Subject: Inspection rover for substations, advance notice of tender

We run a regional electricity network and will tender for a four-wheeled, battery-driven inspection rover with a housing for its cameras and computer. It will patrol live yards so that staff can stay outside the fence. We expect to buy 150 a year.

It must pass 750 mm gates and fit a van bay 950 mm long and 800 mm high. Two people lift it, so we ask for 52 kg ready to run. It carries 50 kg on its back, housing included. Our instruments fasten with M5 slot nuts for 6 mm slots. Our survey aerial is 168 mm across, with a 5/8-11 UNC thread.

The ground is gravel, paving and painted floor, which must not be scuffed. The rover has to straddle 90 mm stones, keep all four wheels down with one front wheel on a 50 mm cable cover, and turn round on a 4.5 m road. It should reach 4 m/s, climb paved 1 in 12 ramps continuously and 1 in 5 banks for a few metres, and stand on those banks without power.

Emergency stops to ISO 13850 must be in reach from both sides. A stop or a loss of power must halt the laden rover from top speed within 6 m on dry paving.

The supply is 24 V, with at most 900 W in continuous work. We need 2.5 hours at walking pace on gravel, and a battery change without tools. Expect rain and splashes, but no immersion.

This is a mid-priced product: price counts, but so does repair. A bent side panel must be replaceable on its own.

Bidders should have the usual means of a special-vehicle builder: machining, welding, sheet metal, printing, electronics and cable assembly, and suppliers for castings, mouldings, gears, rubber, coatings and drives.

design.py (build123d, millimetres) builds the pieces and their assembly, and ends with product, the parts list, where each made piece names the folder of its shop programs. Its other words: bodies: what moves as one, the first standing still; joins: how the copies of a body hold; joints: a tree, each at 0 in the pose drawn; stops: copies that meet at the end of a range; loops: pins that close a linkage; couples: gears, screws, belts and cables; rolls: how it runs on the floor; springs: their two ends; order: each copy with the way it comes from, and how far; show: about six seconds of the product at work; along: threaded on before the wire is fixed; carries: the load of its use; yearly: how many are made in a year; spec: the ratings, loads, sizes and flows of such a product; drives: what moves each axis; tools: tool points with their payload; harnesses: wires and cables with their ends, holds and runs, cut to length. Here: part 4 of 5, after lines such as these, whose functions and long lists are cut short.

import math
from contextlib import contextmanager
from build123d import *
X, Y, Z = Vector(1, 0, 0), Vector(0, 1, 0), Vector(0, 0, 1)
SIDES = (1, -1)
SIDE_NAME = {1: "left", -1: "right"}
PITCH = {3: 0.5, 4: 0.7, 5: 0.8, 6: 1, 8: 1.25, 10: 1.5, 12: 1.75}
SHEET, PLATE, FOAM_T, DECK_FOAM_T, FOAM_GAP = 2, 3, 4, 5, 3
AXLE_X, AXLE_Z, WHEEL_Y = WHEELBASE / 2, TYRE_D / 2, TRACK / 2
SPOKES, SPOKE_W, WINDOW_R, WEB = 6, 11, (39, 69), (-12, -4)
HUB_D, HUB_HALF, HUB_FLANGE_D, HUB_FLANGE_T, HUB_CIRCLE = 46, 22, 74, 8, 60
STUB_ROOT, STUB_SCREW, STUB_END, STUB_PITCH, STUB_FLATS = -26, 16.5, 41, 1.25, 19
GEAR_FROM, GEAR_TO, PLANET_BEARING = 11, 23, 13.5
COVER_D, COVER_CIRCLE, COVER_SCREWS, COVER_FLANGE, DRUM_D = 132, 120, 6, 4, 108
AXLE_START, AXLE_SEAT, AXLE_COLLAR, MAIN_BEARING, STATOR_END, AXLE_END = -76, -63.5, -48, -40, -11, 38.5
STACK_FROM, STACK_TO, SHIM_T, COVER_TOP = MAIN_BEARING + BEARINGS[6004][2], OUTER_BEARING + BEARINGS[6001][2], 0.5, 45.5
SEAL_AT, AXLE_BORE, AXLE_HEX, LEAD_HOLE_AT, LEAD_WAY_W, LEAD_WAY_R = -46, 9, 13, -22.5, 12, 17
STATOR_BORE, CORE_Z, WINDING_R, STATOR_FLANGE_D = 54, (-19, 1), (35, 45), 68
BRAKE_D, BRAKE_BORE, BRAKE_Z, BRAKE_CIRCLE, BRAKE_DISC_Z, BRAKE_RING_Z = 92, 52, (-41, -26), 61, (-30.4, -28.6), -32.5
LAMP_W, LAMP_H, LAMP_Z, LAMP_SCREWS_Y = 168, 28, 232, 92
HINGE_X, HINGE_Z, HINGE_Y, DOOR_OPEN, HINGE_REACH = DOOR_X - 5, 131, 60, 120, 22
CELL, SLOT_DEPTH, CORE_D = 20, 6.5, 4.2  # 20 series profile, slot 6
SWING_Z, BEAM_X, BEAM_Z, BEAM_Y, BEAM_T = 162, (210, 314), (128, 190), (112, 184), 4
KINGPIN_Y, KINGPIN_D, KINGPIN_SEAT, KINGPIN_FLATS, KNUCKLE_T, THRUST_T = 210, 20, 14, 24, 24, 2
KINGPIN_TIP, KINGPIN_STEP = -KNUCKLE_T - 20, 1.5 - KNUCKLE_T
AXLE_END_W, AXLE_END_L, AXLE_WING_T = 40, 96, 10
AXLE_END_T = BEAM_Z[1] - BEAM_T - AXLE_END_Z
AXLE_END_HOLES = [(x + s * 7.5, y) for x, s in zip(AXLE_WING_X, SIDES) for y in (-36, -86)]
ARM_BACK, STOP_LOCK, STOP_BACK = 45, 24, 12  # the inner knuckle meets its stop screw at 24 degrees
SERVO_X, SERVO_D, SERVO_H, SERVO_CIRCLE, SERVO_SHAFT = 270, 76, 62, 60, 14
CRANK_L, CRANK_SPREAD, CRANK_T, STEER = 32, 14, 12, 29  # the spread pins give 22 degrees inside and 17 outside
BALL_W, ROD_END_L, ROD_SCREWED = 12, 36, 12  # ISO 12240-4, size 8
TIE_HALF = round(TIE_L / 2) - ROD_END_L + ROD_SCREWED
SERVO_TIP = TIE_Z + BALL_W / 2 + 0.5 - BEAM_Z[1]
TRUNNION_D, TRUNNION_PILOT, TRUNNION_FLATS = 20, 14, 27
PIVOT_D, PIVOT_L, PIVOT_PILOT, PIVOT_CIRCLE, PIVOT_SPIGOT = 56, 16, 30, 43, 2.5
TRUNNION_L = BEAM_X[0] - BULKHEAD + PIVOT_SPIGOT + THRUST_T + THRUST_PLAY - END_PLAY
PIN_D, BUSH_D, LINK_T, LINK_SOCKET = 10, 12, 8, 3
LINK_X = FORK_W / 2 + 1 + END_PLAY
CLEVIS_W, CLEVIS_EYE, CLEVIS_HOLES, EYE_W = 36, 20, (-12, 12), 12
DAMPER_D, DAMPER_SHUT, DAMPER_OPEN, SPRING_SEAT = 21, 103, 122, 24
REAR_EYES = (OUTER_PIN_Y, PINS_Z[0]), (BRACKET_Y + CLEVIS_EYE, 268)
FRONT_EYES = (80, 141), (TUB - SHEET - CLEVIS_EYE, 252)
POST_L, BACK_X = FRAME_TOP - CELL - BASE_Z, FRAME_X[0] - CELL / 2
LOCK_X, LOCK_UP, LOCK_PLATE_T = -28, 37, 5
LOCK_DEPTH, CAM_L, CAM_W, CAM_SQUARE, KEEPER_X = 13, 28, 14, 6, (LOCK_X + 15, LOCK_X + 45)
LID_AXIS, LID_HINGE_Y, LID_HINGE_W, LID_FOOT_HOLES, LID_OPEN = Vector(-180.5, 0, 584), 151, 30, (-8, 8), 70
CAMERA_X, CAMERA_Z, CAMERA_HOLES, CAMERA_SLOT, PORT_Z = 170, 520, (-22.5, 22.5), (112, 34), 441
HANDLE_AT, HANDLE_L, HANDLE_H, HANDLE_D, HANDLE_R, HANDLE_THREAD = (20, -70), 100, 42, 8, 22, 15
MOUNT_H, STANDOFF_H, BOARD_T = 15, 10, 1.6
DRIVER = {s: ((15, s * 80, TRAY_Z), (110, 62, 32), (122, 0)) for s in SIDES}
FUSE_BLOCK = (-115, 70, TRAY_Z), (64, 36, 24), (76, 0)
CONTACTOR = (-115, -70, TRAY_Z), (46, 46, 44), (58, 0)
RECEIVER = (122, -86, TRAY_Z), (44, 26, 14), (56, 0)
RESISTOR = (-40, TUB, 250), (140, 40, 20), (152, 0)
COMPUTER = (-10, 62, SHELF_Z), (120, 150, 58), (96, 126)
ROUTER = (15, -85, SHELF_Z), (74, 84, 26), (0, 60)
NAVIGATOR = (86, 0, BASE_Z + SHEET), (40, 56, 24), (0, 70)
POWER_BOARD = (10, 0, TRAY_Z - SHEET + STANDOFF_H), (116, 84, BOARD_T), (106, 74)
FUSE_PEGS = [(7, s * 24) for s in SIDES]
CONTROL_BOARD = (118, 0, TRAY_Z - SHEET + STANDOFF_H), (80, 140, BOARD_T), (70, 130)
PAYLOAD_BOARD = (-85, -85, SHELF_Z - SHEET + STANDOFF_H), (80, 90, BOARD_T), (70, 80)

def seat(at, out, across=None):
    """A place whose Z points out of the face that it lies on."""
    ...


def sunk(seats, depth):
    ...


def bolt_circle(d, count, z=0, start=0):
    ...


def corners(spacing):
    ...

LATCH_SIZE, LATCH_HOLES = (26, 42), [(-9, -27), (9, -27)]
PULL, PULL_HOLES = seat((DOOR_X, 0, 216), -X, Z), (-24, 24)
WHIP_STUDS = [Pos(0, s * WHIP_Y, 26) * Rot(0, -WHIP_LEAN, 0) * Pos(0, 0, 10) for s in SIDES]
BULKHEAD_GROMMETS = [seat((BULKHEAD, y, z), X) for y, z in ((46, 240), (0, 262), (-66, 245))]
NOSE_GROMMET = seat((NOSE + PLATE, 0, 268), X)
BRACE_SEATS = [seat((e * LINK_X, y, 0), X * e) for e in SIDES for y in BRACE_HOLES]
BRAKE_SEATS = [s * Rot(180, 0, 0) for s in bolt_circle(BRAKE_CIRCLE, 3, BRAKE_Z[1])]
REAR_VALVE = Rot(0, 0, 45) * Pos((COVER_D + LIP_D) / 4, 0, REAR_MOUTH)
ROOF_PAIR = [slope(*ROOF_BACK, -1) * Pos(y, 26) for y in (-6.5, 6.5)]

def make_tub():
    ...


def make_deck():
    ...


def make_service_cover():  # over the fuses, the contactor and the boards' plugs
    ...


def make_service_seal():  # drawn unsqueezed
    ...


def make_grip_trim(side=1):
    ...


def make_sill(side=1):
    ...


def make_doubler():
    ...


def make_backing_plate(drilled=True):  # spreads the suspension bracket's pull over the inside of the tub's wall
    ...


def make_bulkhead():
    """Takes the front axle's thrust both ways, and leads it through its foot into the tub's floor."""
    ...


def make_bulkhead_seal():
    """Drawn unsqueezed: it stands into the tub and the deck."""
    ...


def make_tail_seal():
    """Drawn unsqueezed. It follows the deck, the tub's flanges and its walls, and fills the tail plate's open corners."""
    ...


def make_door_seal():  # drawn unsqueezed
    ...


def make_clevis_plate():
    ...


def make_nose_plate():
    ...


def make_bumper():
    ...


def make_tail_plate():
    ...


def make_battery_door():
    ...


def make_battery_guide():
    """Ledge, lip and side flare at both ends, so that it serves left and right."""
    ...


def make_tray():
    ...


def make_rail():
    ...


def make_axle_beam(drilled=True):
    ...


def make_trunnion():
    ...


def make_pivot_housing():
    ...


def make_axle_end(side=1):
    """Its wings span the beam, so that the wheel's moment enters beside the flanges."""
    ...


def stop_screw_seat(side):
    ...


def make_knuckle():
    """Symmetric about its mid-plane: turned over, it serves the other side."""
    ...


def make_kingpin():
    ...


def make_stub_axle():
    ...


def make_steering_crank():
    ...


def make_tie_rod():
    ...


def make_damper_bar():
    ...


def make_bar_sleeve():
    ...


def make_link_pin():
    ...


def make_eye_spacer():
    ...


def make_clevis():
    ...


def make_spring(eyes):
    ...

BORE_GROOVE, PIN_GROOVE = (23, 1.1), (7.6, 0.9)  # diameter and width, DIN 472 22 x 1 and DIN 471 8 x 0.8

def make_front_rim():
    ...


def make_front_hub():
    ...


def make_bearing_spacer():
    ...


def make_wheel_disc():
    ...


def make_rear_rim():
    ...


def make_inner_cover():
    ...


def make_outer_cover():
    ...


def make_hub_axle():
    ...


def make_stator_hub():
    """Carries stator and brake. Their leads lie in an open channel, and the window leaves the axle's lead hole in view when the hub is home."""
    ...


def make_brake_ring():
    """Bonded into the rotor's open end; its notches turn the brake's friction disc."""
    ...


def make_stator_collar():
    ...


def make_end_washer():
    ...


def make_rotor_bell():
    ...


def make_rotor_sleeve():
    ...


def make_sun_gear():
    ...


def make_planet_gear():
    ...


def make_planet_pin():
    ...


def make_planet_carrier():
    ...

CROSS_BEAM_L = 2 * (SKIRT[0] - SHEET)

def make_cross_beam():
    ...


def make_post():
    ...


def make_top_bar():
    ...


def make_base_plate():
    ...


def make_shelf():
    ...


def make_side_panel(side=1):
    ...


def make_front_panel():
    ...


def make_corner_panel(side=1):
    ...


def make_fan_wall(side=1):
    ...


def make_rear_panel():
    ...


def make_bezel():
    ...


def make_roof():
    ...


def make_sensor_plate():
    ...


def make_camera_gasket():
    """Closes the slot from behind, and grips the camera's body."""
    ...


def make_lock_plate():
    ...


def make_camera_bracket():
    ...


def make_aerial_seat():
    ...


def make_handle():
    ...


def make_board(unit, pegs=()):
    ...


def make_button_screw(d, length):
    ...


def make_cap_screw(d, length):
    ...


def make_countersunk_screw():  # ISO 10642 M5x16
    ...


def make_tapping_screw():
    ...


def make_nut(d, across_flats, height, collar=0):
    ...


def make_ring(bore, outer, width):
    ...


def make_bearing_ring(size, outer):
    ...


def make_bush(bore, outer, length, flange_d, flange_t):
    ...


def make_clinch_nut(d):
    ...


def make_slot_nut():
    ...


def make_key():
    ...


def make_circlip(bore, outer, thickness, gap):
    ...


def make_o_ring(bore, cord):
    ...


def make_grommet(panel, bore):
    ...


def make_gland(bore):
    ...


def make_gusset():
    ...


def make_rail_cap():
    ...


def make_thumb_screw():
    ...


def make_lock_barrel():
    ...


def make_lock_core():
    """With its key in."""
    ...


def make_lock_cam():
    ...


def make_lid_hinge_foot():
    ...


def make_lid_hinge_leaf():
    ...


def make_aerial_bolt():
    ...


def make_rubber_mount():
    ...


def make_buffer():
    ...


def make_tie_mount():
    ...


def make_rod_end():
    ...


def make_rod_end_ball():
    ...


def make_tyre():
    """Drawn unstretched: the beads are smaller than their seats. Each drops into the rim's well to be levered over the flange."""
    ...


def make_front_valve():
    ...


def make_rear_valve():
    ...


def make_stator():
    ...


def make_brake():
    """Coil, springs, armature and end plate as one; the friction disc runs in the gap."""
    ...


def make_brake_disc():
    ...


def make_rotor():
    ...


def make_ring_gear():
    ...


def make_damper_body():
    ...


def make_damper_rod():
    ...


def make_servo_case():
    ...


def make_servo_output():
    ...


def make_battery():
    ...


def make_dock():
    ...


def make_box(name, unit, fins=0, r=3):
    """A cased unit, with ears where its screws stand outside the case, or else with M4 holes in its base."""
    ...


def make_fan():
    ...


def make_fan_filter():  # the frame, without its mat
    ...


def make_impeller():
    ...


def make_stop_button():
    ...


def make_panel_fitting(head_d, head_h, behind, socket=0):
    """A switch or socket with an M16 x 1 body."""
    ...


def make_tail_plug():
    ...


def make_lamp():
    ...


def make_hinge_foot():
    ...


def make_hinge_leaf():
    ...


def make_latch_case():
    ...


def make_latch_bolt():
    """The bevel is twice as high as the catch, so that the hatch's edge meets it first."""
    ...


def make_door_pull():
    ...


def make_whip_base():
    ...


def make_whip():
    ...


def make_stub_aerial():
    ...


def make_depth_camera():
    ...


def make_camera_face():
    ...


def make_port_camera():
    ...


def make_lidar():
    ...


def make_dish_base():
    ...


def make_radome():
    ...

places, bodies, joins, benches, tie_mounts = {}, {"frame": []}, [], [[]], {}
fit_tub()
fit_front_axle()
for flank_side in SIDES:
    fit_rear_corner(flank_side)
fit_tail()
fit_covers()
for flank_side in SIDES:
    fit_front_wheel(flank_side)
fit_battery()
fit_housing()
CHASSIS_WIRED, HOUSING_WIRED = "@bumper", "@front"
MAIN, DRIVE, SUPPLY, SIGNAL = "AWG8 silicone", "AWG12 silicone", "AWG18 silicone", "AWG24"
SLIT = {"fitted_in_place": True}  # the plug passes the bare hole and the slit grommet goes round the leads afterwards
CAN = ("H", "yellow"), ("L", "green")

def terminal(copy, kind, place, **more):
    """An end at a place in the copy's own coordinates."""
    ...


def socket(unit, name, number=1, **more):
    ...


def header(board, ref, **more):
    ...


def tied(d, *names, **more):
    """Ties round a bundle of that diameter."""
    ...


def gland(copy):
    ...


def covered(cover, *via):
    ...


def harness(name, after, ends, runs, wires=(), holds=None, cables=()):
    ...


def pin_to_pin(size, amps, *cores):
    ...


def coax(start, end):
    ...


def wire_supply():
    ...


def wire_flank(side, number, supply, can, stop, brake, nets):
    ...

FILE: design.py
def wire_nose():
    harness("Steering", CHASSIS_WIRED,
            {"power": header("Power", "J4"), "can": header("Control", "J5", keyed="one bus, any socket"),
             "servo": socket("Steering servo", "bus", **SLIT)},
            [["power", 185, [120, -35, 228], "steering"], ["can", 110, [160, -38, 215], "steering"],
             covered("braid", "steering", 150, [162, 34, 238], list(BULKHEAD_GROMMETS[0].position), "servo")],
            [["GND", "power.1", "servo.1", f"{SUPPLY} black", 4.4], ["STEER", "power.2", "servo.2", f"{SUPPLY} red", 4.4],
             *[[f"CAN2{line}", f"can.{pin}", f"servo.{pin + 3}", f"{SIGNAL} silicone {colour}", 0.05] for pin, (line, colour) in enumerate(CAN, 1)]],
            tied(6, "steering"))
    harness("Lamp", CHASSIS_WIRED, {"a": header("Control", "J9", **SLIT), "b": terminal("Light bar-1", "lead", seat((0, LAMP_H / 2 + 3, -8), Y, X))},
            [["a", 75, "lamp", 290, [166, -10, 260], list(BULKHEAD_GROMMETS[1].position), list(NOSE_GROMMET.position), "b"]],
            pin_to_pin(SIGNAL, 0.25, ("LOGIC", "red"), ("LAMP_LOW", "white")), tied(2.4, "lamp"))
    harness("Receiver", CHASSIS_WIRED, {"a": header("Control", "J10"), "b": socket("Radio receiver", "S.BUS")},
            [["a", 65, "b"]], pin_to_pin("AWG26", 0.1, ("SBUS", "white"), ("+5V", "red"), ("GND", "black")))
    harness("Radio aerial", CHASSIS_WIRED, {"a": socket("Radio receiver", "aerial"), "b": socket("Stub aerial", "lead", after="@deck", **SLIT)},
            [["a", 185, [128, -76, 236], list(BULKHEAD_GROMMETS[2].position), "b"]], cables=[coax("a", "b")])


def wire_housing():
    cores = ("+24V", "brown", 3), ("GND", "blue", 3), ("CAN1H", "white", 0.05), ("CAN1L", "black", 0.05)
    harness("Umbilical", HOUSING_WIRED,
            {"board": header("Payload", "J1", keyed="by length", fitted_in_place=True),
             "tail": {**terminal("Payload plug-1", "M12 4", seat((0, 22, 16), Y, X)), "on": "Payload socket-1",
                      "drawn": "Payload plug-1", "after": "Payload plug-1"}},
            [["board", 140, "gland", 362, [-226, -124, 472], [-290, -88, 405], [-350, -52, 366], [-398, -12, 334], "tail"]], holds=gland("Cable gland-1"),
            cables=[{"kind": "4x0.5 screened cable, twisted pairs", "d": 6.2, "from": "board", "to": "tail",
                     "cores": [[net, str(pin), str(pin), colour, amps] for pin, (net, colour, amps) in enumerate(cores, 1)]}])
    whips = {word: [[-262, 10 + side * 20, 330], [-226, 38 + side * 14, 460]] for side, word in SIDE_NAME.items()}
    threaded = {"fitted_in_place": True, "keyed": "by coloured sleeves"}
    harness("Aerials", HOUSING_WIRED,
            {"dish": terminal("Satellite aerial-1", "lead", seat((-18, 0, 13), -X, Y)), "satellite": socket("Inertial navigator", "aerial", **threaded),
             **{f"{word} whip": socket("Whip base", word, after="@housing", **threaded) for word in whips},
             **{f"{word} LTE": socket("Router", word, **threaded) for word in whips}},
            [["dish", 235, [-165, 0, 642], [-218, 30, 555], "gland"], ["gland", 138, "aerials"], ["aerials", 185, [50, -8, 462], "satellite"],
             *[[f"{word} whip", 285, *way, "gland"] for word, way in whips.items()],
             *[["aerials", length, [0, -30, 462], f"{word} LTE"] for word, length in zip(whips, (135, 150))]],
            holds={**gland("Aerial gland-1"), **tied(6, "aerials")}, cables=[coax("dish", "satellite"), *[coax(f"{word} whip", f"{word} LTE") for word in whips]])
    harness("Computer", HOUSING_WIRED, {"a": header("Payload", "J2", keyed="by length"), "b": socket("Computer", "supply")},
            [covered("twisted", "a", 110, [-104, -15, 435], "b")],
            pin_to_pin("AWG20", 2.5, ("COMPUTER", "red"), ("GND", "black"), *[("CAN1" + line, colour) for line, colour in CAN]))
    harness("Router", HOUSING_WIRED, {"a": header("Payload", "J3"), "b": socket("Router", "supply")},
            [["a", 90, "b"]], pin_to_pin("AWG22", 0.5, ("+12V", "yellow"), ("GND", "black")))
    harness("Network", HOUSING_WIRED, {"a": socket("Router", "LAN"), "b": socket("Computer", "LAN")}, [["a", 150, [125, -40, 402], "b"]],
            cables=[{"kind": "Cat6 patch cable", "d": 5, "from": "a", "to": "b"}])
    for side, number, ref, run in ((1, 1, "J4", ["a", 145, [-115, -45, 462], "fan 3", 112, "fan 2", 125, "fan 1", 75, "b"]),
                                   (-1, 2, "J5", ["a", 105, "b"])):
        harness(f"Fan {SIDE_NAME[side]}", HOUSING_WIRED,
                {"a": header("Payload", ref, keyed="either way round"), "b": terminal(f"Fan-{number}", "lead", seat((-40 * side, 28 * side, 8), -X * side, Z))},
                [run], pin_to_pin("AWG26", 0.1, ("AUX", "red"), ("GND", "black")), tied(2.2, *[name for name in run if str(name).startswith("fan")]))
    sensors = (("Port camera", terminal("Port camera-1", "lead", seat((0, 0, -24), -Z, X)), [120], {}),
               ("Depth camera", socket("Depth camera", "USB"), [135], {}),
               ("Lidar", socket("Lidar", "USB"),
                [145, [50, 75, 568], "lid 1", 81, "lid 2", 200, "under lid", 135, "lidar 1", 98, "lidar 2", 150, [118, 100, 446]],
                {**tied(4, "lid 1", "lid 2", after="@roof"), **tied(4, "under lid", "lidar 1", "lidar 2")}),
               ("Navigator", socket("Inertial navigator", "USB"), [140, [105, 85, 386], [122, 95, 410]], {}))
    for port, (name, end, way, holds) in enumerate(sensors, 1):
        harness(name, HOUSING_WIRED, {"a": end, "b": socket("Computer", f"USB {port}", keyed="any port")}, [["a", *way, "b"]], holds=holds,
                cables=[{"kind": "USB cable", "d": 4, "from": "a", "to": "b", "amps": 0.7}])


wire_supply()
wire_flank(1, 1, "J2", "J3", "J6", "J12", ("LOGIC", "STOP_LINK"))
wire_flank(-1, 2, "J3", "J4", "J7", "J13", ("STOP_LINK", "COIL"))
wire_nose()
wire_housing()

# ---------------------------------------------------------------- Parts list

STEEL, SHAFT, ALLOY, ACETAL = "structural steel S355", "steel C45", "alloy steel 42CrMo4", "acetal (POM)"  # 42CrMo4 is bought quenched and tempered
ALU, ALU_SHEET, PROFILE = "aluminium 6061-T6", "aluminium 5052-H32", "aluminium 6063-T6"
WHITE, BLACK, ORANGE = "white paint", "black paint", "#d2601a paint"
ANODISED, ZINC, BLACK_ZINC = "#1b1b1d", "zinc steel", "blackened steel"
HUB_MOTOR = "frameless outer-rotor brushless motor 24 V 350 W, 1330 rpm, 2.5 N m, with Hall sensors and thermistor"
BRAKE = "spring-applied hollow brake 92 x 52 x 15, 5 N m, 1 kJ a stop, coil 24 V 10 W"
LOCK = "keyed cam lock M16 x 1, quarter turn"
LID_HINGE = f"torque hinge 2 N m for 20 series profile, with a stop at {LID_OPEN} degrees"
SERVO = "brushless servo actuator 24 V 105 W with planetary gearbox 50:1, absolute encoder and CAN driver"
DAMPER = "coil-over damper, 122 between eyes, stroke 19"
ROD_END = "female rod end M8, ISO 12240-4"
FAN = "fan 80 x 25 with brushless motor, 24 V 2 W"
DOOR_HINGE = f"corner hinge 50 wide with a stop at {DOOR_OPEN} degrees"
LATCH = "sprung slam latch 26 x 42 with a slide, grip 7, spring 4 N"
CAMERA = "stereo depth camera 90 x 25 x 25, USB-C, 5 V 3.5 W"
LIDAR = "solid-state lidar, USB, 5 V 2.5 W"
DISH = "satellite survey aerial, 5/8-11 UNC, with SMA lead"


def thread(outer, d, start, end, pitch=None):
    return {"male": outer, "d": d, "pitch": pitch or PITCH[d], "from": list(start), "to": list(end)}


def male(d, start, end, pitch=None):
    return thread(True, d, (0, 0, start), (0, 0, end), pitch)


def female(d, start, end, pitch=None):
    return thread(False, d, (0, 0, start), (0, 0, end), pitch)


def holes(d, seats, depth, pitch=None):
    return [thread(False, d, mouth.position, floor.position, pitch) for mouth, floor in zip(seats, sunk(seats, depth))]


def base_holes(unit):
    return holes(4, [seat((x, y, 0), -Z) for x, y in corners(unit[2])], 8)


def axle_end_holes(side):
    return holes(6, [Pos(x, side * y, AXLE_END_T) for x, y in AXLE_END_HOLES], AXLE_WING_T) + holes(8, [stop_screw_seat(side)], 15)


def made(folder, material, finish, *threads):
    return {"folder": folder, "material": material, "finish": finish, "threads": list(threads)}


def bought(what, finish, material, grams, *threads, **more):
    return {"bought": what, "finish": finish, "material": material, "grams": grams, "threads": list(threads), **more}


pieces = {
    "Tub": made("tub", STEEL, WHITE),
    "Deck": made("deck", ALU_SHEET, WHITE),
    "Service cover": made("service_cover", ALU_SHEET, WHITE),
    "Sill left": made("sill_left", ALU_SHEET, WHITE),
    "Grip trim left": made("grip_trim_left", "PA12", "black plastic"),
    "Side panel left": made("side_panel_left", ALU_SHEET, WHITE),
    "Corner panel left": made("corner_panel_left", ALU_SHEET, ORANGE),
    "Fan wall left": made("fan_wall_left", ALU_SHEET, BLACK),
    "Sill right": made("sill_right", ALU_SHEET, WHITE),
    "Grip trim right": made("grip_trim_right", "PA12", "black plastic"),
    "Side panel right": made("side_panel_right", ALU_SHEET, WHITE),
    "Corner panel right": made("corner_panel_right", ALU_SHEET, ORANGE),
    "Fan wall right": made("fan_wall_right", ALU_SHEET, BLACK),
    "Doubler": made("doubler", STEEL, BLACK),
    "Backing plate": made("backing_plate", ALU, "aluminium"),
    "Clevis plate": made("clevis_plate", STEEL, BLACK),
    "Bulkhead": made("bulkhead", STEEL, BLACK),
    "Nose plate": made("nose_plate", STEEL, BLACK),
    "Bumper": made("bumper", STEEL, BLACK),
    "Axle beam": made("axle_beam", STEEL, BLACK),
    "Battery door": made("battery_door", ALU_SHEET, BLACK),
    "Tail plate": made("tail_plate", ALU_SHEET, WHITE),
    "Tray": made("tray", ALU_SHEET, "aluminium"),
    "Shelf": made("shelf", ALU_SHEET, "aluminium"),
    "Base plate": made("base_plate", ALU_SHEET, BLACK),
    "Front panel": made("front_panel", ALU_SHEET, WHITE),
    "Rear panel": made("rear_panel", ALU_SHEET, "#6b6a68 paint"),
    "Bezel": made("bezel", ALU_SHEET, "aluminium"),
    "Roof": made("roof", ALU_SHEET, WHITE),
    "Sensor plate": made("sensor_plate", ALU_SHEET, ORANGE),
    "Camera bracket": made("camera_bracket", ALU_SHEET, BLACK),
    "Bulkhead seal": made("bulkhead_seal", "foam", "black foam"),
    "Tail seal": made("tail_seal", "foam", "black foam"),
    "Door seal": made("door_seal", "foam", "black foam"),
    "Service seal": made("service_seal", "foam", "black foam"),
    "Camera gasket": made("camera_gasket", "silicone", "white rubber"),
    "Battery guide": made("battery_guide", "PA12", "black plastic"),
    "Wheel disc": made("wheel_disc", "ASA", "black plastic"),
    "Lock plate": made("lock_plate", "PA12", "black plastic"),
    "Aerial seat": made("aerial_seat", "PA12", ORANGE),
    "Rail": made("rail", PROFILE, "aluminium"),
    "Top bar": made("top_bar", PROFILE, "aluminium"),
    "Cross beam": made("cross_beam", PROFILE, "aluminium", *holes(5, [seat((0, CELL, s * CROSS_BEAM_L / 2), Z * s) for s in SIDES], 14)),
    "Post": made("post", PROFILE, ANODISED, *holes(5, [seat((0, 0, s * POST_L / 2), Z * s) for s in SIDES], 16)),
    "Trunnion": made("trunnion", SHAFT, ZINC, female(10, 0.5 - BEAM_T, TRUNNION_L)),
    "Pivot housing": made("pivot_housing", ALU, ANODISED, *holes(5, bolt_circle(PIVOT_CIRCLE, 4, PIVOT_L, 45), PIVOT_L)),
    "Axle end left": made("axle_end_left", ALU, ANODISED, *axle_end_holes(1)),
    "Axle end right": made("axle_end_right", ALU, ANODISED, *axle_end_holes(-1)),
    "Knuckle": made("knuckle", SHAFT, BLACK_ZINC, *holes(8, [Pos(-ARM_BACK, 0, KNUCKLE_T / 2)], KNUCKLE_T),
        *holes(12, [seat((0, WHEEL_Y + STUB_ROOT - KINGPIN_Y, 0), Y)], STUB_SCREW + 2, STUB_PITCH)),
    "Kingpin": made("kingpin", ALLOY, ZINC, male(12, KINGPIN_TIP, KINGPIN_STEP - 3)),
    "Stub axle": made("stub_axle", ALLOY, ZINC, male(12, STUB_ROOT - STUB_SCREW, STUB_ROOT - 2, STUB_PITCH), male(12, HUB_HALF + 2, STUB_END)),
    "Steering crank": made("steering_crank", SHAFT, ZINC, *holes(8, [Pos(-CRANK_L, s * CRANK_SPREAD, CRANK_T) for s in SIDES], CRANK_T)),
    "Tie rod": made("tie_rod", SHAFT, ZINC, *[male(8, s * (TIE_HALF - 19), s * TIE_HALF) for s in SIDES]),
    "Damper bar": made("damper_bar", ALLOY, ZINC, *holes(6, [seat((0, 0, x - AXLE_X - e * BEAM_T), Z * e) for x, e in zip(BEAM_X, (-1, 1))], 12)),
    "Bar sleeve": made("bar_sleeve", ACETAL, "black plastic"),
    "Eye spacer": made("eye_spacer", ACETAL, "black plastic"),
    "Suspension bracket": made("suspension_bracket", ALU, ANODISED),
    "Upright": made("upright", ALU, ANODISED),
    "Link": made("link", ALU, ANODISED),
    "Lower link": made("lower_link", ALU, ANODISED),
    "Link brace": made("link_brace", ALU, ANODISED, *holes(5, BRACE_SEATS, 14)),
    "Rear rim": made("rear_rim", ALU, ANODISED, *holes(8, [REAR_VALVE], 10, 1)),
    "Outer cover": made("outer_cover", ALU, ANODISED),
    "Link pin": made("link_pin", SHAFT, ZINC, *holes(6, [seat((0, 0, s * (LINK_X + LINK_SOCKET)), Z * s) for s in SIDES], 13)),
    "Damper clevis": made("damper_clevis", ALU, "aluminium", *holes(5, [seat((-CLEVIS_EYE, 0, z), -X) for z in CLEVIS_HOLES], 11)),
    "Front spring": made("front_spring", "spring steel", "steel"),
    "Rear spring": made("rear_spring", "spring steel", "steel"),
    "Front rim": made("front_rim", ALU, "aluminium"),
    "Front hub": made("front_hub", ALU, ANODISED, *holes(5, bolt_circle(HUB_CIRCLE, SPOKES, WEB[0]), HUB_FLANGE_T)),
    "Inner cover": made("inner_cover", ALU, ANODISED, *holes(5, bolt_circle(COVER_CIRCLE, COVER_SCREWS, -GEAR_FROM), 8)),
    "Hub axle": made("hub_axle", ALLOY, ZINC, male(16, AXLE_START, AXLE_SEAT - 2.5, 1.5)),
    "Stator hub": made("stator_hub", ALU, "aluminium", *holes(3, BRAKE_SEATS, CORE_Z[0] - BRAKE_Z[1])),
    "Brake ring": made("brake_ring", ALU, ANODISED),
    "Bearing spacer": made("bearing_spacer", SHAFT, "steel"),
    "Stator collar": made("stator_collar", SHAFT, "steel"),
    "End washer": made("end_washer", SHAFT, "steel"),
    "Rotor bell": made("rotor_bell", SHAFT, "steel"),
    "Rotor sleeve": made("rotor_sleeve", SHAFT, "steel"),
    "Planet pin": made("planet_pin", SHAFT, "steel"),
    "Planet carrier": made("planet_carrier", SHAFT, "steel"),
    "Sun gear": made("sun_gear", ALLOY, "steel"),
    "Planet gear": made("planet_gear", ALLOY, "steel"),
    "Handle": made("handle", "stainless steel 304", "stainless steel",
        *[thread(True, HANDLE_D, (0, s * HANDLE_L / 2, -HANDLE_THREAD), (0, s * HANDLE_L / 2, 5)) for s in SIDES]),
    "Power board": made("power_board", "FR4", "green"),
    "Control board": made("control_board", "FR4", "green"),
    "Payload board": made("payload_board", "FR4", "green"),
    "Button screw M3x5": {"bought": "ISO7380 M3x5"},
    "Button screw M3x8": {"bought": "ISO7380 M3x8"},
    "Button screw M3x10": {"bought": "ISO7380 M3x10"},
    "Button screw M4x8": {"bought": "ISO7380 M4x8"},
    "Button screw M4x10": {"bought": "ISO7380 M4x10"},
    "Button screw M5x8": {"bought": "ISO7380 M5x8"},
    "Button screw M5x10": {"bought": "ISO7380 M5x10"},
    "Button screw M5x12": {"bought": "ISO7380 M5x12"},
    "Button screw M5x14": {"bought": "ISO7380 M5x14"},
    "Button screw M5x16": {"bought": "ISO7380 M5x16"},
    "Button screw M5x20": {"bought": "ISO7380 M5x20"},
    "Button screw M6x12": {"bought": "ISO7380 M6x12"},
    "Button screw M6x16": {"bought": "ISO7380 M6x16"},
    "Button screw M6x25": {"bought": "ISO7380 M6x25"},
    "Button screw M10x16": {"bought": "ISO7380 M10x16"},
    "Black screw M4x8": {"bought": "ISO7380 M4x8", "finish": "blackened steel"},
    "Cap screw M3x16": {"bought": "ISO4762 M3x16"},
    "Countersunk screw M5x16": {"bought": "ISO10642 M5x16"},
    "Cap screw M4x40": {"bought": "ISO4762 M4x40"},
    "Cap screw M5x16": {"bought": "ISO4762 M5x16"},
    "Cap screw M5x35": {"bought": "ISO4762 M5x35"},
    "Cap screw M5x45": {"bought": "ISO4762 M5x45"},
    "Cap screw M5x70": {"bought": "ISO4762 M5x70"},
    "Cap screw M8x12": {"bought": "ISO4762 M8x12"},
    "Cap screw M8x25": {"bought": "ISO4762 M8x25"},
    "Cap screw M8x50": {"bought": "ISO4762 M8x50"},
    "Tapping screw": {"bought": "TAPPING 4.2x13"},
    "Locknut M4": {"bought": "ISO10511 M4"},
    "Locknut M6": {"bought": "ISO7040 M6"},
    "Locknut M8": {"bought": "ISO7040 M8"},
    "Locknut M12": {"bought": "ISO7040 M12"},
    "Thin nut M8": {"bought": "ISO4035 M8"},
    "Thin nut M16": {"bought": "ISO4035 M16x1.5"},
    "Clinch nut M4": {"bought": "CLINCH M4"},
    "Clinch nut M5": {"bought": "CLINCH M5"},
    "Clinch nut M6": {"bought": "CLINCH M6"},
    "Standoff": {"bought": "STANDOFF M3x10"},
    "Stud": {"bought": "STUD M4x10", "finish": WHITE},
    "Washer M10": {"bought": "ISO7089 M10"},
    "Kingpin washer": {"bought": "ISO7089 M12"},
    "Washer M16": {"bought": "ISO7089 M16"},
    "Bearing 608 inner ring": {"bought": "BEARING 608"},
    "Bearing 608 outer ring": {"bought": "BEARING 608"},
    "Bearing 6001 inner ring": {"bought": "BEARING 6001"},
    "Bearing 6001 outer ring": {"bought": "BEARING 6001"},
    "Bearing 6003 inner ring": {"bought": "BEARING 6003"},
    "Bearing 6003 outer ring": {"bought": "BEARING 6003"},
    "Bearing 6004 inner ring": {"bought": "BEARING 6004"},
    "Bearing 6004 outer ring": {"bought": "BEARING 6004"},
    "Bearing 6802 inner ring": {"bought": "BEARING 6802"},
    "Bearing 6802 outer ring": {"bought": "BEARING 6802"},
    "Washer M12": bought("small washer ISO 7092, 13 x 20 x 2", "zinc steel", "steel", 3),
    "Wide washer": bought("wide washer 5.3 x 20 x 1.5", "zinc steel", "steel", 3),
    "Large washer M10": bought("large washer ISO 7093, 10.5 x 30 x 2.5, 300 HV", "zinc steel", "steel", 12),
    "Thrust washer": bought("sintered thrust washer 20 x 30 x 2", "bronze", "sintered bronze", 5),
    "Shim ring": bought("shim ring DIN 988 22 x 28 x 0.5; 0.1 to 1 thick as needed for 0.1 of end play", "steel", "steel", 1),
    "Slot nut": bought("slot nut M5 for slot 6", "zinc steel", "steel", 2, female(5, -0.8, -5.8)),
    "Key": bought("parallel key DIN 6885 A 6 x 6 x 12", "steel", "steel", 3),
    "Bore circlip": bought("circlip DIN 472 22 x 1", "blackened steel", "spring steel", 1, flexible=True),
    "Pin circlip": bought("circlip DIN 471 8 x 0.8", "blackened steel", "spring steel", 0.2, flexible=True),
    "Panel nut M12": bought("panel nut M12 x 1", "nickel", "brass", 2.0, female(12, 0, 3, 1)),
    "Panel nut M16": bought("panel nut M16 x 1", "nickel", "brass", 2.8, female(16, 0, 3, 1)),
    "Panel nut M22": bought("panel nut M22 x 1.5", "nickel", "brass", 6.8, female(22, 0, 4, 1.5)),
    "Gland nut": bought("gland locknut M20 x 1.5", "black plastic", "PA6", 2, female(20, 0, 5, 1.5)),
    "Cable gland": bought("cable gland M20 x 1.5, IP68", "black plastic", "PA6", 11, male(20, -10, 0, 1.5)),
    "Aerial gland": bought("cable gland M20 x 1.5, IP68, with a split insert for three 2.8 leads", "black plastic", "PA6", 12, male(20, -10, 0, 1.5)),
    "Blind gland": bought("cable gland M20 x 1.5 with sealing plug", "black plastic", "PA6", 13, male(20, -10, 0, 1.5)),
    "Wall grommet": bought("slit membrane grommet, bore 6.5, for a 20 hole in a 2 mm panel", "black rubber", "rubber EPDM", 2),
    "Fine wall grommet": bought("slit membrane grommet, bore 3.2, for a 20 hole in a 2 mm panel", "black rubber", "rubber EPDM", 2),
    "Plate grommet": bought("slit membrane grommet, bore 5.6, for a 20 hole in a 3 mm panel", "black rubber", "rubber EPDM", 2),
    "Fine plate grommet": bought("slit membrane grommet, bore 3.2, for a 20 hole in a 3 mm panel", "black rubber", "rubber EPDM", 2),
    "Pivot bush": bought("flanged sintered bush 20 x 24 x 16", "bronze", "sintered bronze", 17),
    "Kingpin bush": bought("flanged sintered bush 20 x 24 x 14", "bronze", "sintered bronze", 15),
    "Link bush": bought("flanged plain bush 10 x 12 x 9", "bronze", "sintered bronze", 3),
    "Gusset": bought("die-cast corner bracket, 20 series", "aluminium", "aluminium", 13),
    "Rail cap": bought("end cap for profile 15 x 40", "black plastic", "PA6", 8),
    "Thumb screw": bought("flanged panel screw M5 x 12", "blackened steel", "steel", 7, male(5, -12, 0)),
    "Lock barrel": bought(LOCK, "chrome", "zinc", 16, male(16, -LOCK_DEPTH, LOCK_PLATE_T, 1)),
    "Lock core": bought(LOCK, "nickel", "brass", 22, female(4, -LOCK_DEPTH - SHEET, 10 - LOCK_DEPTH - SHEET)),
    "Lock cam": bought("straight tongue 28 long for a cam lock", "zinc steel", "steel", 6),
    "Lid hinge foot": bought(LID_HINGE, "black paint", "zinc", 50),
    "Lid hinge leaf": bought(LID_HINGE, "black paint", "zinc", 20, *holes(4, sunk(ROOF_PAIR, SHEET), 4)),
    "Aerial bolt": bought("hexagon bolt 5/8-11 UNC x 7/8", "zinc steel", "steel", 70, male(15.875, -22.2, 0, 25.4 / 11)),
    "Rubber mount": bought("rubber mount 15 x 15, M4 both ends", "black rubber", "rubber NR", 7, female(4, 0, 7), female(4, MOUNT_H, MOUNT_H - 7)),
    "Rod end": bought(ROD_END, "zinc steel", "steel", 36, *holes(8, [seat((ROD_END_L, 0, 0), X)], 16)),
    "Rod end ball": bought(ROD_END, "steel", "steel", 10),
    "Tyre": bought("tubeless pneumatic road tyre 85/65-6.5, 275 x 84, 2 bar", "black rubber", "rubber NR", 1350),
    "Front valve": bought("snap-in tubeless valve for an 8.3 hole, with cap", "black rubber", "rubber EPDM", 6),
    "Rear valve": bought("screw-in tubeless valve M8 x 1, with seal and cap", "nickel", "brass", 9, male(8, -8, 0, 1)),
    "Stator": bought(HUB_MOTOR, "copper", "steel", 950),
    "Rotor": bought(HUB_MOTOR, "steel", "steel", 310),
    "Brake": bought(BRAKE, "blackened steel", "steel", 400),
    "Brake disc": bought(BRAKE, "steel", "steel", 30),
    "Encoder head": bought("ring read head of a magnetic encoder, 2500 lines, 5 V", "green", "FR4", 7),
    "Encoder ring": bought("magnetic pole ring 32 x 42 x 3", "dark grey plastic", "ferrite", 8),
    "Ring gear": bought("internal spur gear, module 1, 96 teeth, 132 x 12", "steel", "steel", 590),
    "Damper body": bought(DAMPER, "aluminium", "aluminium", 55, male(DAMPER_D, 17, 40, 1)),
    "Damper rod": bought(DAMPER, "blackened steel", "steel", 55),
    "Steering servo": bought(SERVO, "black paint", "aluminium", 850, *holes(5, [s * Rot(180, 0, 0) for s in bolt_circle(SERVO_CIRCLE, 4, 0, 45)], 11)),
    "Steering servo output": bought(SERVO, "steel", "steel", 110, female(5, SERVO_TIP, SERVO_TIP + 13)),
    "Battery": bought("lithium battery pack 24 V 30 Ah, cased, with handle, 100 A protection board, fused charge port and thermistor", "black paint", "aluminium", 6000),
    "Battery dock": bought("blind-mate battery connector 100 A with 10 A charge contacts, floating 1.5 each way in its flange", "black plastic", "PA6", 60),
    "Motor driver": bought("brushless servo driver 24 V, 20 A, 45 A peak, CAN, with braking chopper", "aluminium", "aluminium", 260),
    "Braking resistor": bought("aluminium-cased braking resistor 1.5 ohm 100 W, 1 kW for 5 s, IP65, with thermal cut-out", "aluminium", "aluminium", 190),
    "Fuse block": bought("fuse block with a 60 A slow main fuse and a 10 A accessory fuse", "black plastic", "PA6", 70),
    "Contactor": bought("DC contactor 100 A, coil 24 V 3 W", "black plastic", "PA6", 190),
    "Radio receiver": bought("2.4 GHz radio receiver, S.BUS, 5 V", "black plastic", "ABS", 15),
    "Stub aerial": bought("2.4 GHz stub aerial, M12 panel mount, SMA socket, IP67", "black plastic", "ASA", 15, male(12, -9, 0, 1)),
    "Computer": bought("embedded GPU computer, 9 to 36 V, 60 W, with CAN", "dark grey paint", "aluminium", 1100, *base_holes(COMPUTER)),
    "Router": bought("cellular router 12 V 6 W", "dark grey paint", "aluminium", 130, *base_holes(ROUTER)),
    "Inertial navigator": bought("inertial unit with satellite receiver, USB, 5 V 1 W", "red paint", "aluminium", 75),
    "Fan": bought(FAN, "black plastic", "PBT-GF30", 60),
    "Fan impeller": bought(FAN, "black plastic", "PBT-GF30", 25),
    "Fan filter": bought("filter for an 80 mm fan, frame with a 45 ppi mat", "black plastic", "PA6", 14),
    "Stop button": bought("emergency stop button 22 mm, latching, normally closed, 24 V 3 A, IP65", "#c0182e plastic", "PC", 30, male(22, -12, 0, 1.5)),
    "Power switch": bought("latching power switch 16 mm, 24 V 10 A", "black plastic", "brass", 20, male(16, -9, 0, 1)),
    "Payload socket": bought("M12 panel socket, 4 pins, 4 A", "nickel", "brass", 18, male(16, -9, 0, 1), female(12, 4, -5, 1)),
    "Charge socket": bought("charge socket 16 mm, 2 pins, 10 A, with its cap", "black plastic", "brass", 22, male(16, -9, 0, 1)),
    "Payload plug": bought("M12 angled plug, 4 pins, 4 A", "black plastic", "PA6", 16, male(12, -8, 0, 1)),
    "Light bar": bought("LED light bar 24 V 6 W, M4 inserts", "#d9d6c8 plastic", "PC", 120, *holes(4, [Pos(s * LAMP_SCREWS_Y, 0) for s in SIDES], 10)),
    "Door hinge foot": bought(DOOR_HINGE, "black paint", "zinc", 35),
    "Door hinge leaf": bought(DOOR_HINGE, "black paint", "zinc", 28),
    "Latch case": bought(LATCH, "chrome", "zinc", 45, *holes(3, [Pos(x, y, -SHEET) for x, y in LATCH_HOLES], 7)),
    "Latch bolt": bought(LATCH, "chrome", "zinc", 15),
    "Door pull": bought("bow handle, 48 centres, M4 inserts", "black plastic", "PA6", 12, *holes(4, [seat((x, 0, 0), -Z) for x in PULL_HOLES], 8)),
    "Whip base": bought("twin aerial base with SMA sockets", "black plastic", "ASA", 120, *holes(4, [seat((0, s * 36, 0), -Z) for s in SIDES], 8),
        *[thread(True, 6.35, s.position, (s * Pos(0, 0, 7)).position, 25.4 / 36) for s in WHIP_STUDS]),
    "Whip aerial": bought("LTE whip aerial, SMA", "black plastic", "ASA", 14, female(6.35, 0, 8, 25.4 / 36)),
    "Depth camera": bought(CAMERA, "aluminium", "aluminium", 68, *holes(3, [seat((x, 0, 0), -Z) for x in CAMERA_HOLES], 4)),
    "Depth camera face": bought(CAMERA, "black plastic", "PC", 4),
    "Port camera": bought("wide-angle barrel camera M12, USB, 5 V 1 W", "black plastic", "aluminium", 12, male(12, -24, 0, 1)),
    "Lidar": bought(LIDAR, "white plastic", "ASA", 110, *holes(3, [s * Rot(180, 0, 0) for s in bolt_circle(36, 3)], 8)),
    "Lidar window": bought(LIDAR, "black plastic", "PC", 2),
    "Lidar O-ring": bought("O-ring 44 x 2", "black rubber", "rubber EPDM", 0.5),
    "Satellite aerial": bought(DISH, "black plastic", "ASA", 300, female(15.875, 4, 20, 25.4 / 11)),
    "Radome": bought(DISH, "white plastic", "ASA", 80),
    "Shaft seal": bought("rotary lip seal 25 x 36 x 5", "black rubber", "rubber NBR", 5),
    "Preload collar": bought("preload collar M21 x 1 for a coil-over damper", "aluminium", "aluminium", 5, female(DAMPER_D, 0, 4, 1)),
    "Tie mount": bought("self-adhesive cable tie mount 19 x 19", "black plastic", "PA6", 0.8),
    "Lead seal": bought("strain-relief cable bush for a 9 bore", "black rubber", "rubber NBR", 1),
    "Battery buffer": bought("soft foam buffer 12 x 21 with an M4 insert, 5 N/mm", "black foam", "foam", 2, female(4, 0, 6.5)),
}

if __name__ == "__main__":
    tub = make_tub()
    deck = make_deck()
    service_cover = make_service_cover()
    sill_left = make_sill(1)
    grip_trim_left = make_grip_trim(1)
    side_panel_left = make_side_panel(1)
    corner_panel_left = make_corner_panel(1)
    fan_wall_left = make_fan_wall(1)
    sill_right = make_sill(-1)
    grip_trim_right = make_grip_trim(-1)
    side_panel_right = make_side_panel(-1)
    corner_panel_right = make_corner_panel(-1)
    fan_wall_right = make_fan_wall(-1)
    doubler = make_doubler()
    backing_plate = make_backing_plate()
    clevis_plate = make_clevis_plate()
    bulkhead = make_bulkhead()
    nose_plate = make_nose_plate()
    bumper = make_bumper()
    axle_beam = make_axle_beam()
    battery_door = make_battery_door()
    tail_plate = make_tail_plate()
    tray = make_tray()
    shelf = make_shelf()
    base_plate = make_base_plate()
    front_panel = make_front_panel()
    rear_panel = make_rear_panel()
    bezel = make_bezel()
    roof = make_roof()
    sensor_plate = make_sensor_plate()
    camera_bracket = make_camera_bracket()
    bulkhead_seal = make_bulkhead_seal()
    tail_seal = make_tail_seal()
    door_seal = make_door_seal()
    service_seal = make_service_seal()
    camera_gasket = make_camera_gasket()
    battery_guide = make_battery_guide()
    wheel_disc = make_wheel_disc()
    lock_plate = make_lock_plate()
    aerial_seat = make_aerial_seat()
    rail = make_rail()
    top_bar = make_top_bar()
    cross_beam = make_cross_beam()
    post = make_post()
    trunnion = make_trunnion()
    pivot_housing = make_pivot_housing()
    axle_end_left = make_axle_end(1)
    axle_end_right = make_axle_end(-1)
    knuckle = make_knuckle()
    kingpin = make_kingpin()
    stub_axle = make_stub_axle()
    steering_crank = make_steering_crank()
    tie_rod = make_tie_rod()
    damper_bar = make_damper_bar()
    bar_sleeve = make_bar_sleeve()
    eye_spacer = make_eye_spacer()
    suspension_bracket = make_suspension_bracket()
    upright = make_upright()
    link = make_link()
    lower_link = make_lower_link()
    link_brace = make_link_brace()
    rear_rim = make_rear_rim()
    outer_cover = make_outer_cover()
    link_pin = make_link_pin()
    damper_clevis = make_clevis()
    front_spring = make_spring(FRONT_EYES)
    rear_spring = make_spring(REAR_EYES)
    front_rim = make_front_rim()
    front_hub = make_front_hub()
    inner_cover = make_inner_cover()
    hub_axle = make_hub_axle()
    stator_hub = make_stator_hub()
    brake_ring = make_brake_ring()
    bearing_spacer = make_bearing_spacer()
    stator_collar = make_stator_collar()
    end_washer = make_end_washer()
    rotor_bell = make_rotor_bell()
    rotor_sleeve = make_rotor_sleeve()
    planet_pin = make_planet_pin()
    planet_carrier = make_planet_carrier()
    sun_gear = make_sun_gear()
    planet_gear = make_planet_gear()
    handle = make_handle()
    power_board = make_board(POWER_BOARD, FUSE_PEGS)
    control_board = make_board(CONTROL_BOARD)
    payload_board = make_board(PAYLOAD_BOARD)
    button_screw_m3x5 = make_button_screw(3, 5)
    button_screw_m3x8 = make_button_screw(3, 8)
    button_screw_m3x10 = make_button_screw(3, 10)
    button_screw_m4x8 = make_button_screw(4, 8)
    button_screw_m4x10 = make_button_screw(4, 10)
    button_screw_m5x8 = make_button_screw(5, 8)
    button_screw_m5x10 = make_button_screw(5, 10)
    button_screw_m5x12 = make_button_screw(5, 12)
    button_screw_m5x14 = make_button_screw(5, 14)
    button_screw_m5x16 = make_button_screw(5, 16)
    button_screw_m5x20 = make_button_screw(5, 20)
    button_screw_m6x12 = make_button_screw(6, 12)
    button_screw_m6x16 = make_button_screw(6, 16)
    button_screw_m6x25 = make_button_screw(6, 25)
    button_screw_m10x16 = make_button_screw(10, 16)
    black_screw_m4x8 = make_button_screw(4, 8)
    cap_screw_m3x16 = make_cap_screw(3, 16)
    countersunk_screw_m5x16 = make_countersunk_screw()
    cap_screw_m4x40 = make_cap_screw(4, 40)
    cap_screw_m5x16 = make_cap_screw(5, 16)
    cap_screw_m5x35 = make_cap_screw(5, 35)
    cap_screw_m5x45 = make_cap_screw(5, 45)
    cap_screw_m5x70 = make_cap_screw(5, 70)
    cap_screw_m8x12 = make_cap_screw(8, 12)
    cap_screw_m8x25 = make_cap_screw(8, 25)
    cap_screw_m8x50 = make_cap_screw(8, 50)
    tapping_screw = make_tapping_screw()
    locknut_m4 = make_nut(4, 7, 3.2, 1.8)
    locknut_m6 = make_nut(6, 10, 5.2, 1.8)
    locknut_m8 = make_nut(8, 13, 6.8, 2.4)
    locknut_m12 = make_nut(12, 18, 10.8, 3.6)
    thin_nut_m8 = make_nut(8, 13, 4)
    thin_nut_m16 = make_nut(16, 24, 8)
    clinch_nut_m4 = make_clinch_nut(4)
    clinch_nut_m5 = make_clinch_nut(5)
    clinch_nut_m6 = make_clinch_nut(6)
    standoff = make_ring(3, 4.2, STANDOFF_H)
    stud = make_ring(0, 4, 10)
    washer_m10 = make_ring(10.5, 20, 2)
    kingpin_washer = make_ring(13, 24, 2.5)
    washer_m16 = make_ring(17, 30, 3)
    bearing_608_inner_ring = make_bearing_ring(608, False)
    bearing_608_outer_ring = make_bearing_ring(608, True)
    bearing_6001_inner_ring = make_bearing_ring(6001, False)
    bearing_6001_outer_ring = make_bearing_ring(6001, True)
    bearing_6003_inner_ring = make_bearing_ring(6003, False)
    bearing_6003_outer_ring = make_bearing_ring(6003, True)
    bearing_6004_inner_ring = make_bearing_ring(6004, False)
    bearing_6004_outer_ring = make_bearing_ring(6004, True)
    bearing_6802_inner_ring = make_bearing_ring(6802, False)

    bearing_6802_outer_ring = make_bearing_ring(6802, True)
    washer_m12 = make_ring(13, 20, 2)
    wide_washer = make_ring(5.3, 20, 1.5)
    large_washer_m10 = make_ring(10.5, 30, 2.5)
    thrust_washer = make_ring(20.1, 29.9, THRUST_T)
    shim_ring = make_ring(22, 27.9, SHIM_T)
    slot_nut = make_slot_nut()
    key = make_key()
    bore_circlip = make_circlip(18.5, BORE_GROOVE[0], 1, 5)
    pin_circlip = make_circlip(PIN_GROOVE[0], 10.6, 0.8, 1.5)
    panel_nut_m12 = make_nut(12, 15, 3)
    panel_nut_m16 = make_nut(16, 19, 3)
    panel_nut_m22 = make_nut(22, 26, 4)
    gland_nut = make_nut(20, 26, 5)
    cable_gland = make_gland(6)
    aerial_gland = make_gland(6)  # its three holes are drawn as one
    blind_gland = make_gland(0)
    wall_grommet = make_grommet(SHEET, 6.5)
    fine_wall_grommet = make_grommet(SHEET, 3.2)
    plate_grommet = make_grommet(PLATE, 5.6)
    fine_plate_grommet = make_grommet(PLATE, 3.2)
    pivot_bush = make_bush(TRUNNION_D, TRUNNION_D + 4, 14, 30, THRUST_T)
    kingpin_bush = make_bush(KINGPIN_D, KINGPIN_D + 4, 12, 28, THRUST_T)
    link_bush = make_bush(PIN_D, BUSH_D, 8, 18, 1)
    gusset = make_gusset()
    rail_cap = make_rail_cap()
    thumb_screw = make_thumb_screw()
    lock_barrel = make_lock_barrel()
    lock_core = make_lock_core()
    lock_cam = make_lock_cam()
    lid_hinge_foot = make_lid_hinge_foot()
    lid_hinge_leaf = make_lid_hinge_leaf()
    aerial_bolt = make_aerial_bolt()
    rubber_mount = make_rubber_mount()
    rod_end = make_rod_end()
    rod_end_ball = make_rod_end_ball()
    tyre = make_tyre()
    front_valve = make_front_valve()
    rear_valve = make_rear_valve()
    stator = make_stator()
    rotor = make_rotor()
    brake = make_brake()
    brake_disc = make_brake_disc()
    encoder_head = make_ring(28, 50, 2.5)
    encoder_ring = make_ring(32.05, 42, 3)
    ring_gear = make_ring_gear()
    damper_body = make_damper_body()
    damper_rod = make_damper_rod()
    steering_servo = make_servo_case()
    steering_servo_output = make_servo_output()
    battery = make_battery()
    battery_dock = make_dock()
    motor_driver = make_box("Motor driver", DRIVER[1], 6)
    braking_resistor = make_box("Braking resistor", RESISTOR)
    fuse_block = make_box("Fuse block", FUSE_BLOCK)
    contactor = make_box("Contactor", CONTACTOR, r=18)
    radio_receiver = make_box("Radio receiver", RECEIVER)
    stub_aerial = make_stub_aerial()
    computer = make_box("Computer", COMPUTER, 16)
    router = make_box("Router", ROUTER)
    inertial_navigator = make_box("Inertial navigator", NAVIGATOR)
    fan = make_fan()
    fan_impeller = make_impeller()
    fan_filter = make_fan_filter()
    stop_button = make_stop_button()
    power_switch = make_panel_fitting(20, 10, 28)
    payload_socket = make_panel_fitting(20, 4, 16, 12)
    charge_socket = make_panel_fitting(24, 14, 18)
    payload_plug = make_tail_plug()
    light_bar = make_lamp()
    door_hinge_foot = make_hinge_foot()
    door_hinge_leaf = make_hinge_leaf()
    latch_case = make_latch_case()
    latch_bolt = make_latch_bolt()
    door_pull = make_door_pull()
    whip_base = make_whip_base()
    whip_aerial = make_whip()
    depth_camera = make_depth_camera()
    depth_camera_face = make_camera_face()
    port_camera = make_port_camera()
    lidar = make_lidar()
    lidar_window = make_ring(0, 26, 3)
    lidar_o_ring = make_o_ring(44, 2)
    satellite_aerial = make_dish_base()
    radome = make_radome()
    shaft_seal = make_ring(25, 36.2, 5)
    preload_collar = make_ring(DAMPER_D, 32, 4)
    tie_mount = make_tie_mount()
    lead_seal = make_bush(6, AXLE_BORE + 0.5, 10, 13, 2)
    battery_buffer = make_buffer()

    assembly = Compound(children=[
        *[at * tub for at in places["Tub"]],  # Tub
        *[at * deck for at in places["Deck"]],  # Deck
        *[at * service_cover for at in places["Service cover"]],  # Service cover
        *[at * sill_left for at in places["Sill left"]],  # Sill left
        *[at * grip_trim_left for at in places["Grip trim left"]],  # Grip trim left
        *[at * side_panel_left for at in places["Side panel left"]],  # Side panel left
        *[at * corner_panel_left for at in places["Corner panel left"]],  # Corner panel left
        *[at * fan_wall_left for at in places["Fan wall left"]],  # Fan wall left
        *[at * sill_right for at in places["Sill right"]],  # Sill right
        *[at * grip_trim_right for at in places["Grip trim right"]],  # Grip trim right
        *[at * side_panel_right for at in places["Side panel right"]],  # Side panel right
        *[at * corner_panel_right for at in places["Corner panel right"]],  # Corner panel right
        *[at * fan_wall_right for at in places["Fan wall right"]],  # Fan wall right
        *[at * doubler for at in places["Doubler"]],  # Doubler
        *[at * backing_plate for at in places["Backing plate"]],  # Backing plate
        *[at * clevis_plate for at in places["Clevis plate"]],  # Clevis plate
        *[at * bulkhead for at in places["Bulkhead"]],  # Bulkhead
        *[at * nose_plate for at in places["Nose plate"]],  # Nose plate
        *[at * bumper for at in places["Bumper"]],  # Bumper
        *[at * axle_beam for at in places["Axle beam"]],  # Axle beam
        *[at * battery_door for at in places["Battery door"]],  # Battery door
        *[at * tail_plate for at in places["Tail plate"]],  # Tail plate
        *[at * tray for at in places["Tray"]],  # Tray
        *[at * shelf for at in places["Shelf"]],  # Shelf
        *[at * base_plate for at in places["Base plate"]],  # Base plate
        *[at * front_panel for at in places["Front panel"]],  # Front panel
        *[at * rear_panel for at in places["Rear panel"]],  # Rear panel
        *[at * bezel for at in places["Bezel"]],  # Bezel
        *[at * roof for at in places["Roof"]],  # Roof
        *[at * sensor_plate for at in places["Sensor plate"]],  # Sensor plate
        *[at * camera_bracket for at in places["Camera bracket"]],  # Camera bracket
        *[at * bulkhead_seal for at in places["Bulkhead seal"]],  # Bulkhead seal
        *[at * tail_seal for at in places["Tail seal"]],  # Tail seal
        *[at * door_seal for at in places["Door seal"]],  # Door seal
        *[at * service_seal for at in places["Service seal"]],  # Service seal
        *[at * camera_gasket for at in places["Camera gasket"]],  # Camera gasket
        *[at * battery_guide for at in places["Battery guide"]],  # Battery guide
        *[at * wheel_disc for at in places["Wheel disc"]],  # Wheel disc
        *[at * lock_plate for at in places["Lock plate"]],  # Lock plate
        *[at * aerial_seat for at in places["Aerial seat"]],  # Aerial seat
        *[at * rail for at in places["Rail"]],  # Rail
        *[at * top_bar for at in places["Top bar"]],  # Top bar
        *[at * cross_beam for at in places["Cross beam"]],  # Cross beam
        *[at * post for at in places["Post"]],  # Post
        *[at * trunnion for at in places["Trunnion"]],  # Trunnion
        *[at * pivot_housing for at in places["Pivot housing"]],  # Pivot housing
        *[at * axle_end_left for at in places["Axle end left"]],  # Axle end left
        *[at * axle_end_right for at in places["Axle end right"]],  # Axle end right
        *[at * knuckle for at in places["Knuckle"]],  # Knuckle
        *[at * kingpin for at in places["Kingpin"]],  # Kingpin
        *[at * stub_axle for at in places["Stub axle"]],  # Stub axle
        *[at * steering_crank for at in places["Steering crank"]],  # Steering crank
        *[at * tie_rod for at in places["Tie rod"]],  # Tie rod
        *[at * damper_bar for at in places["Damper bar"]],  # Damper bar
        *[at * bar_sleeve for at in places["Bar sleeve"]],  # Bar sleeve
        *[at * eye_spacer for at in places["Eye spacer"]],  # Eye spacer
        *[at * suspension_bracket for at in places["Suspension bracket"]],  # Suspension bracket
        *[at * upright for at in places["Upright"]],  # Upright
        *[at * link for at in places["Link"]],  # Link
        *[at * lower_link for at in places["Lower link"]],  # Lower link
        *[at * link_brace for at in places["Link brace"]],  # Link brace
        *[at * rear_rim for at in places["Rear rim"]],  # Rear rim
        *[at * outer_cover for at in places["Outer cover"]],  # Outer cover
        *[at * link_pin for at in places["Link pin"]],  # Link pin
        *[at * damper_clevis for at in places["Damper clevis"]],  # Damper clevis
        *[at * front_spring for at in places["Front spring"]],  # Front spring
        *[at * rear_spring for at in places["Rear spring"]],  # Rear spring
        *[at * front_rim for at in places["Front rim"]],  # Front rim
        *[at * front_hub for at in places["Front hub"]],  # Front hub
        *[at * inner_cover for at in places["Inner cover"]],  # Inner cover
        *[at * hub_axle for at in places["Hub axle"]],  # Hub axle
        *[at * stator_hub for at in places["Stator hub"]],  # Stator hub
        *[at * brake_ring for at in places["Brake ring"]],  # Brake ring
        *[at * bearing_spacer for at in places["Bearing spacer"]],  # Bearing spacer
        *[at * stator_collar for at in places["Stator collar"]],  # Stator collar
        *[at * end_washer for at in places["End washer"]],  # End washer
        *[at * rotor_bell for at in places["Rotor bell"]],  # Rotor bell
        *[at * rotor_sleeve for at in places["Rotor sleeve"]],  # Rotor sleeve
        *[at * planet_pin for at in places["Planet pin"]],  # Planet pin
        *[at * planet_carrier for at in places["Planet carrier"]],  # Planet carrier
        *[at * sun_gear for at in places["Sun gear"]],  # Sun gear
        *[at * planet_gear for at in places["Planet gear"]],  # Planet gear
        *[at * handle for at in places["Handle"]],  # Handle
        *[at * power_board for at in places["Power board"]],  # Power board
        *[at * control_board for at in places["Control board"]],  # Control board
        *[at * payload_board for at in places["Payload board"]],  # Payload board
        *[at * button_screw_m3x5 for at in places["Button screw M3x5"]],  # Button screw M3x5
        *[at * button_screw_m3x8 for at in places["Button screw M3x8"]],  # Button screw M3x8
        *[at * button_screw_m3x10 for at in places["Button screw M3x10"]],  # Button screw M3x10
        *[at * button_screw_m4x8 for at in places["Button screw M4x8"]],  # Button screw M4x8
        *[at * button_screw_m4x10 for at in places["Button screw M4x10"]],  # Button screw M4x10
        *[at * button_screw_m5x8 for at in places["Button screw M5x8"]],  # Button screw M5x8
        *[at * button_screw_m5x10 for at in places["Button screw M5x10"]],  # Button screw M5x10
        *[at * button_screw_m5x12 for at in places["Button screw M5x12"]],  # Button screw M5x12
        *[at * button_screw_m5x14 for at in places["Button screw M5x14"]],  # Button screw M5x14
        *[at * button_screw_m5x16 for at in places["Button screw M5x16"]],  # Button screw M5x16
        *[at * button_screw_m5x20 for at in places["Button screw M5x20"]],  # Button screw M5x20
        *[at * button_screw_m6x12 for at in places["Button screw M6x12"]],  # Button screw M6x12
        *[at * button_screw_m6x16 for at in places["Button screw M6x16"]],  # Button screw M6x16
        *[at * button_screw_m6x25 for at in places["Button screw M6x25"]],  # Button screw M6x25
        *[at * button_screw_m10x16 for at in places["Button screw M10x16"]],  # Button screw M10x16
        *[at * black_screw_m4x8 for at in places["Black screw M4x8"]],  # Black screw M4x8
        *[at * cap_screw_m3x16 for at in places["Cap screw M3x16"]],  # Cap screw M3x16
        *[at * countersunk_screw_m5x16 for at in places["Countersunk screw M5x16"]],  # Countersunk screw M5x16
        *[at * cap_screw_m4x40 for at in places["Cap screw M4x40"]],  # Cap screw M4x40
        *[at * cap_screw_m5x16 for at in places["Cap screw M5x16"]],  # Cap screw M5x16
        *[at * cap_screw_m5x35 for at in places["Cap screw M5x35"]],  # Cap screw M5x35
        *[at * cap_screw_m5x45 for at in places["Cap screw M5x45"]],  # Cap screw M5x45
        *[at * cap_screw_m5x70 for at in places["Cap screw M5x70"]],  # Cap screw M5x70
        *[at * cap_screw_m8x12 for at in places["Cap screw M8x12"]],  # Cap screw M8x12
        *[at * cap_screw_m8x25 for at in places["Cap screw M8x25"]],  # Cap screw M8x25
        *[at * cap_screw_m8x50 for at in places["Cap screw M8x50"]],  # Cap screw M8x50
        *[at * tapping_screw for at in places["Tapping screw"]],  # Tapping screw
        *[at * locknut_m4 for at in places["Locknut M4"]],  # Locknut M4
        *[at * locknut_m6 for at in places["Locknut M6"]],  # Locknut M6
        *[at * locknut_m8 for at in places["Locknut M8"]],  # Locknut M8
        *[at * locknut_m12 for at in places["Locknut M12"]],  # Locknut M12
        *[at * thin_nut_m8 for at in places["Thin nut M8"]],  # Thin nut M8
        *[at * thin_nut_m16 for at in places["Thin nut M16"]],  # Thin nut M16
        *[at * clinch_nut_m4 for at in places["Clinch nut M4"]],  # Clinch nut M4
        *[at * clinch_nut_m5 for at in places["Clinch nut M5"]],  # Clinch nut M5
        *[at * clinch_nut_m6 for at in places["Clinch nut M6"]],  # Clinch nut M6
        *[at * standoff for at in places["Standoff"]],  # Standoff
        *[at * stud for at in places["Stud"]],  # Stud
        *[at * washer_m10 for at in places["Washer M10"]],  # Washer M10
        *[at * kingpin_washer for at in places["Kingpin washer"]],  # Kingpin washer
        *[at * washer_m16 for at in places["Washer M16"]],  # Washer M16
        *[at * bearing_608_inner_ring for at in places["Bearing 608 inner ring"]],  # Bearing 608 inner ring
        *[at * bearing_608_outer_ring for at in places["Bearing 608 outer ring"]],  # Bearing 608 outer ring
        *[at * bearing_6001_inner_ring for at in places["Bearing 6001 inner ring"]],  # Bearing 6001 inner ring
        *[at * bearing_6001_outer_ring for at in places["Bearing 6001 outer ring"]],  # Bearing 6001 outer ring
        *[at * bearing_6003_inner_ring for at in places["Bearing 6003 inner ring"]],  # Bearing 6003 inner ring
        *[at * bearing_6003_outer_ring for at in places["Bearing 6003 outer ring"]],  # Bearing 6003 outer ring
        *[at * bearing_6004_inner_ring for at in places["Bearing 6004 inner ring"]],  # Bearing 6004 inner ring
        *[at * bearing_6004_outer_ring for at in places["Bearing 6004 outer ring"]],  # Bearing 6004 outer ring
        *[at * bearing_6802_inner_ring for at in places["Bearing 6802 inner ring"]],  # Bearing 6802 inner ring
        *[at * bearing_6802_outer_ring for at in places["Bearing 6802 outer ring"]],  # Bearing 6802 outer ring
        *[at * washer_m12 for at in places["Washer M12"]],  # Washer M12
        *[at * wide_washer for at in places["Wide washer"]],  # Wide washer
        *[at * large_washer_m10 for at in places["Large washer M10"]],  # Large washer M10
        *[at * thrust_washer for at in places["Thrust washer"]],  # Thrust washer
        *[at * shim_ring for at in places["Shim ring"]],  # Shim ring
        *[at * slot_nut for at in places["Slot nut"]],  # Slot nut
        *[at * key for at in places["Key"]],  # Key
        *[at * bore_circlip for at in places["Bore circlip"]],  # Bore circlip
        *[at * pin_circlip for at in places["Pin circlip"]],  # Pin circlip
        *[at * panel_nut_m12 for at in places["Panel nut M12"]],  # Panel nut M12
        *[at * panel_nut_m16 for at in places["Panel nut M16"]],  # Panel nut M16
        *[at * panel_nut_m22 for at in places["Panel nut M22"]],  # Panel nut M22
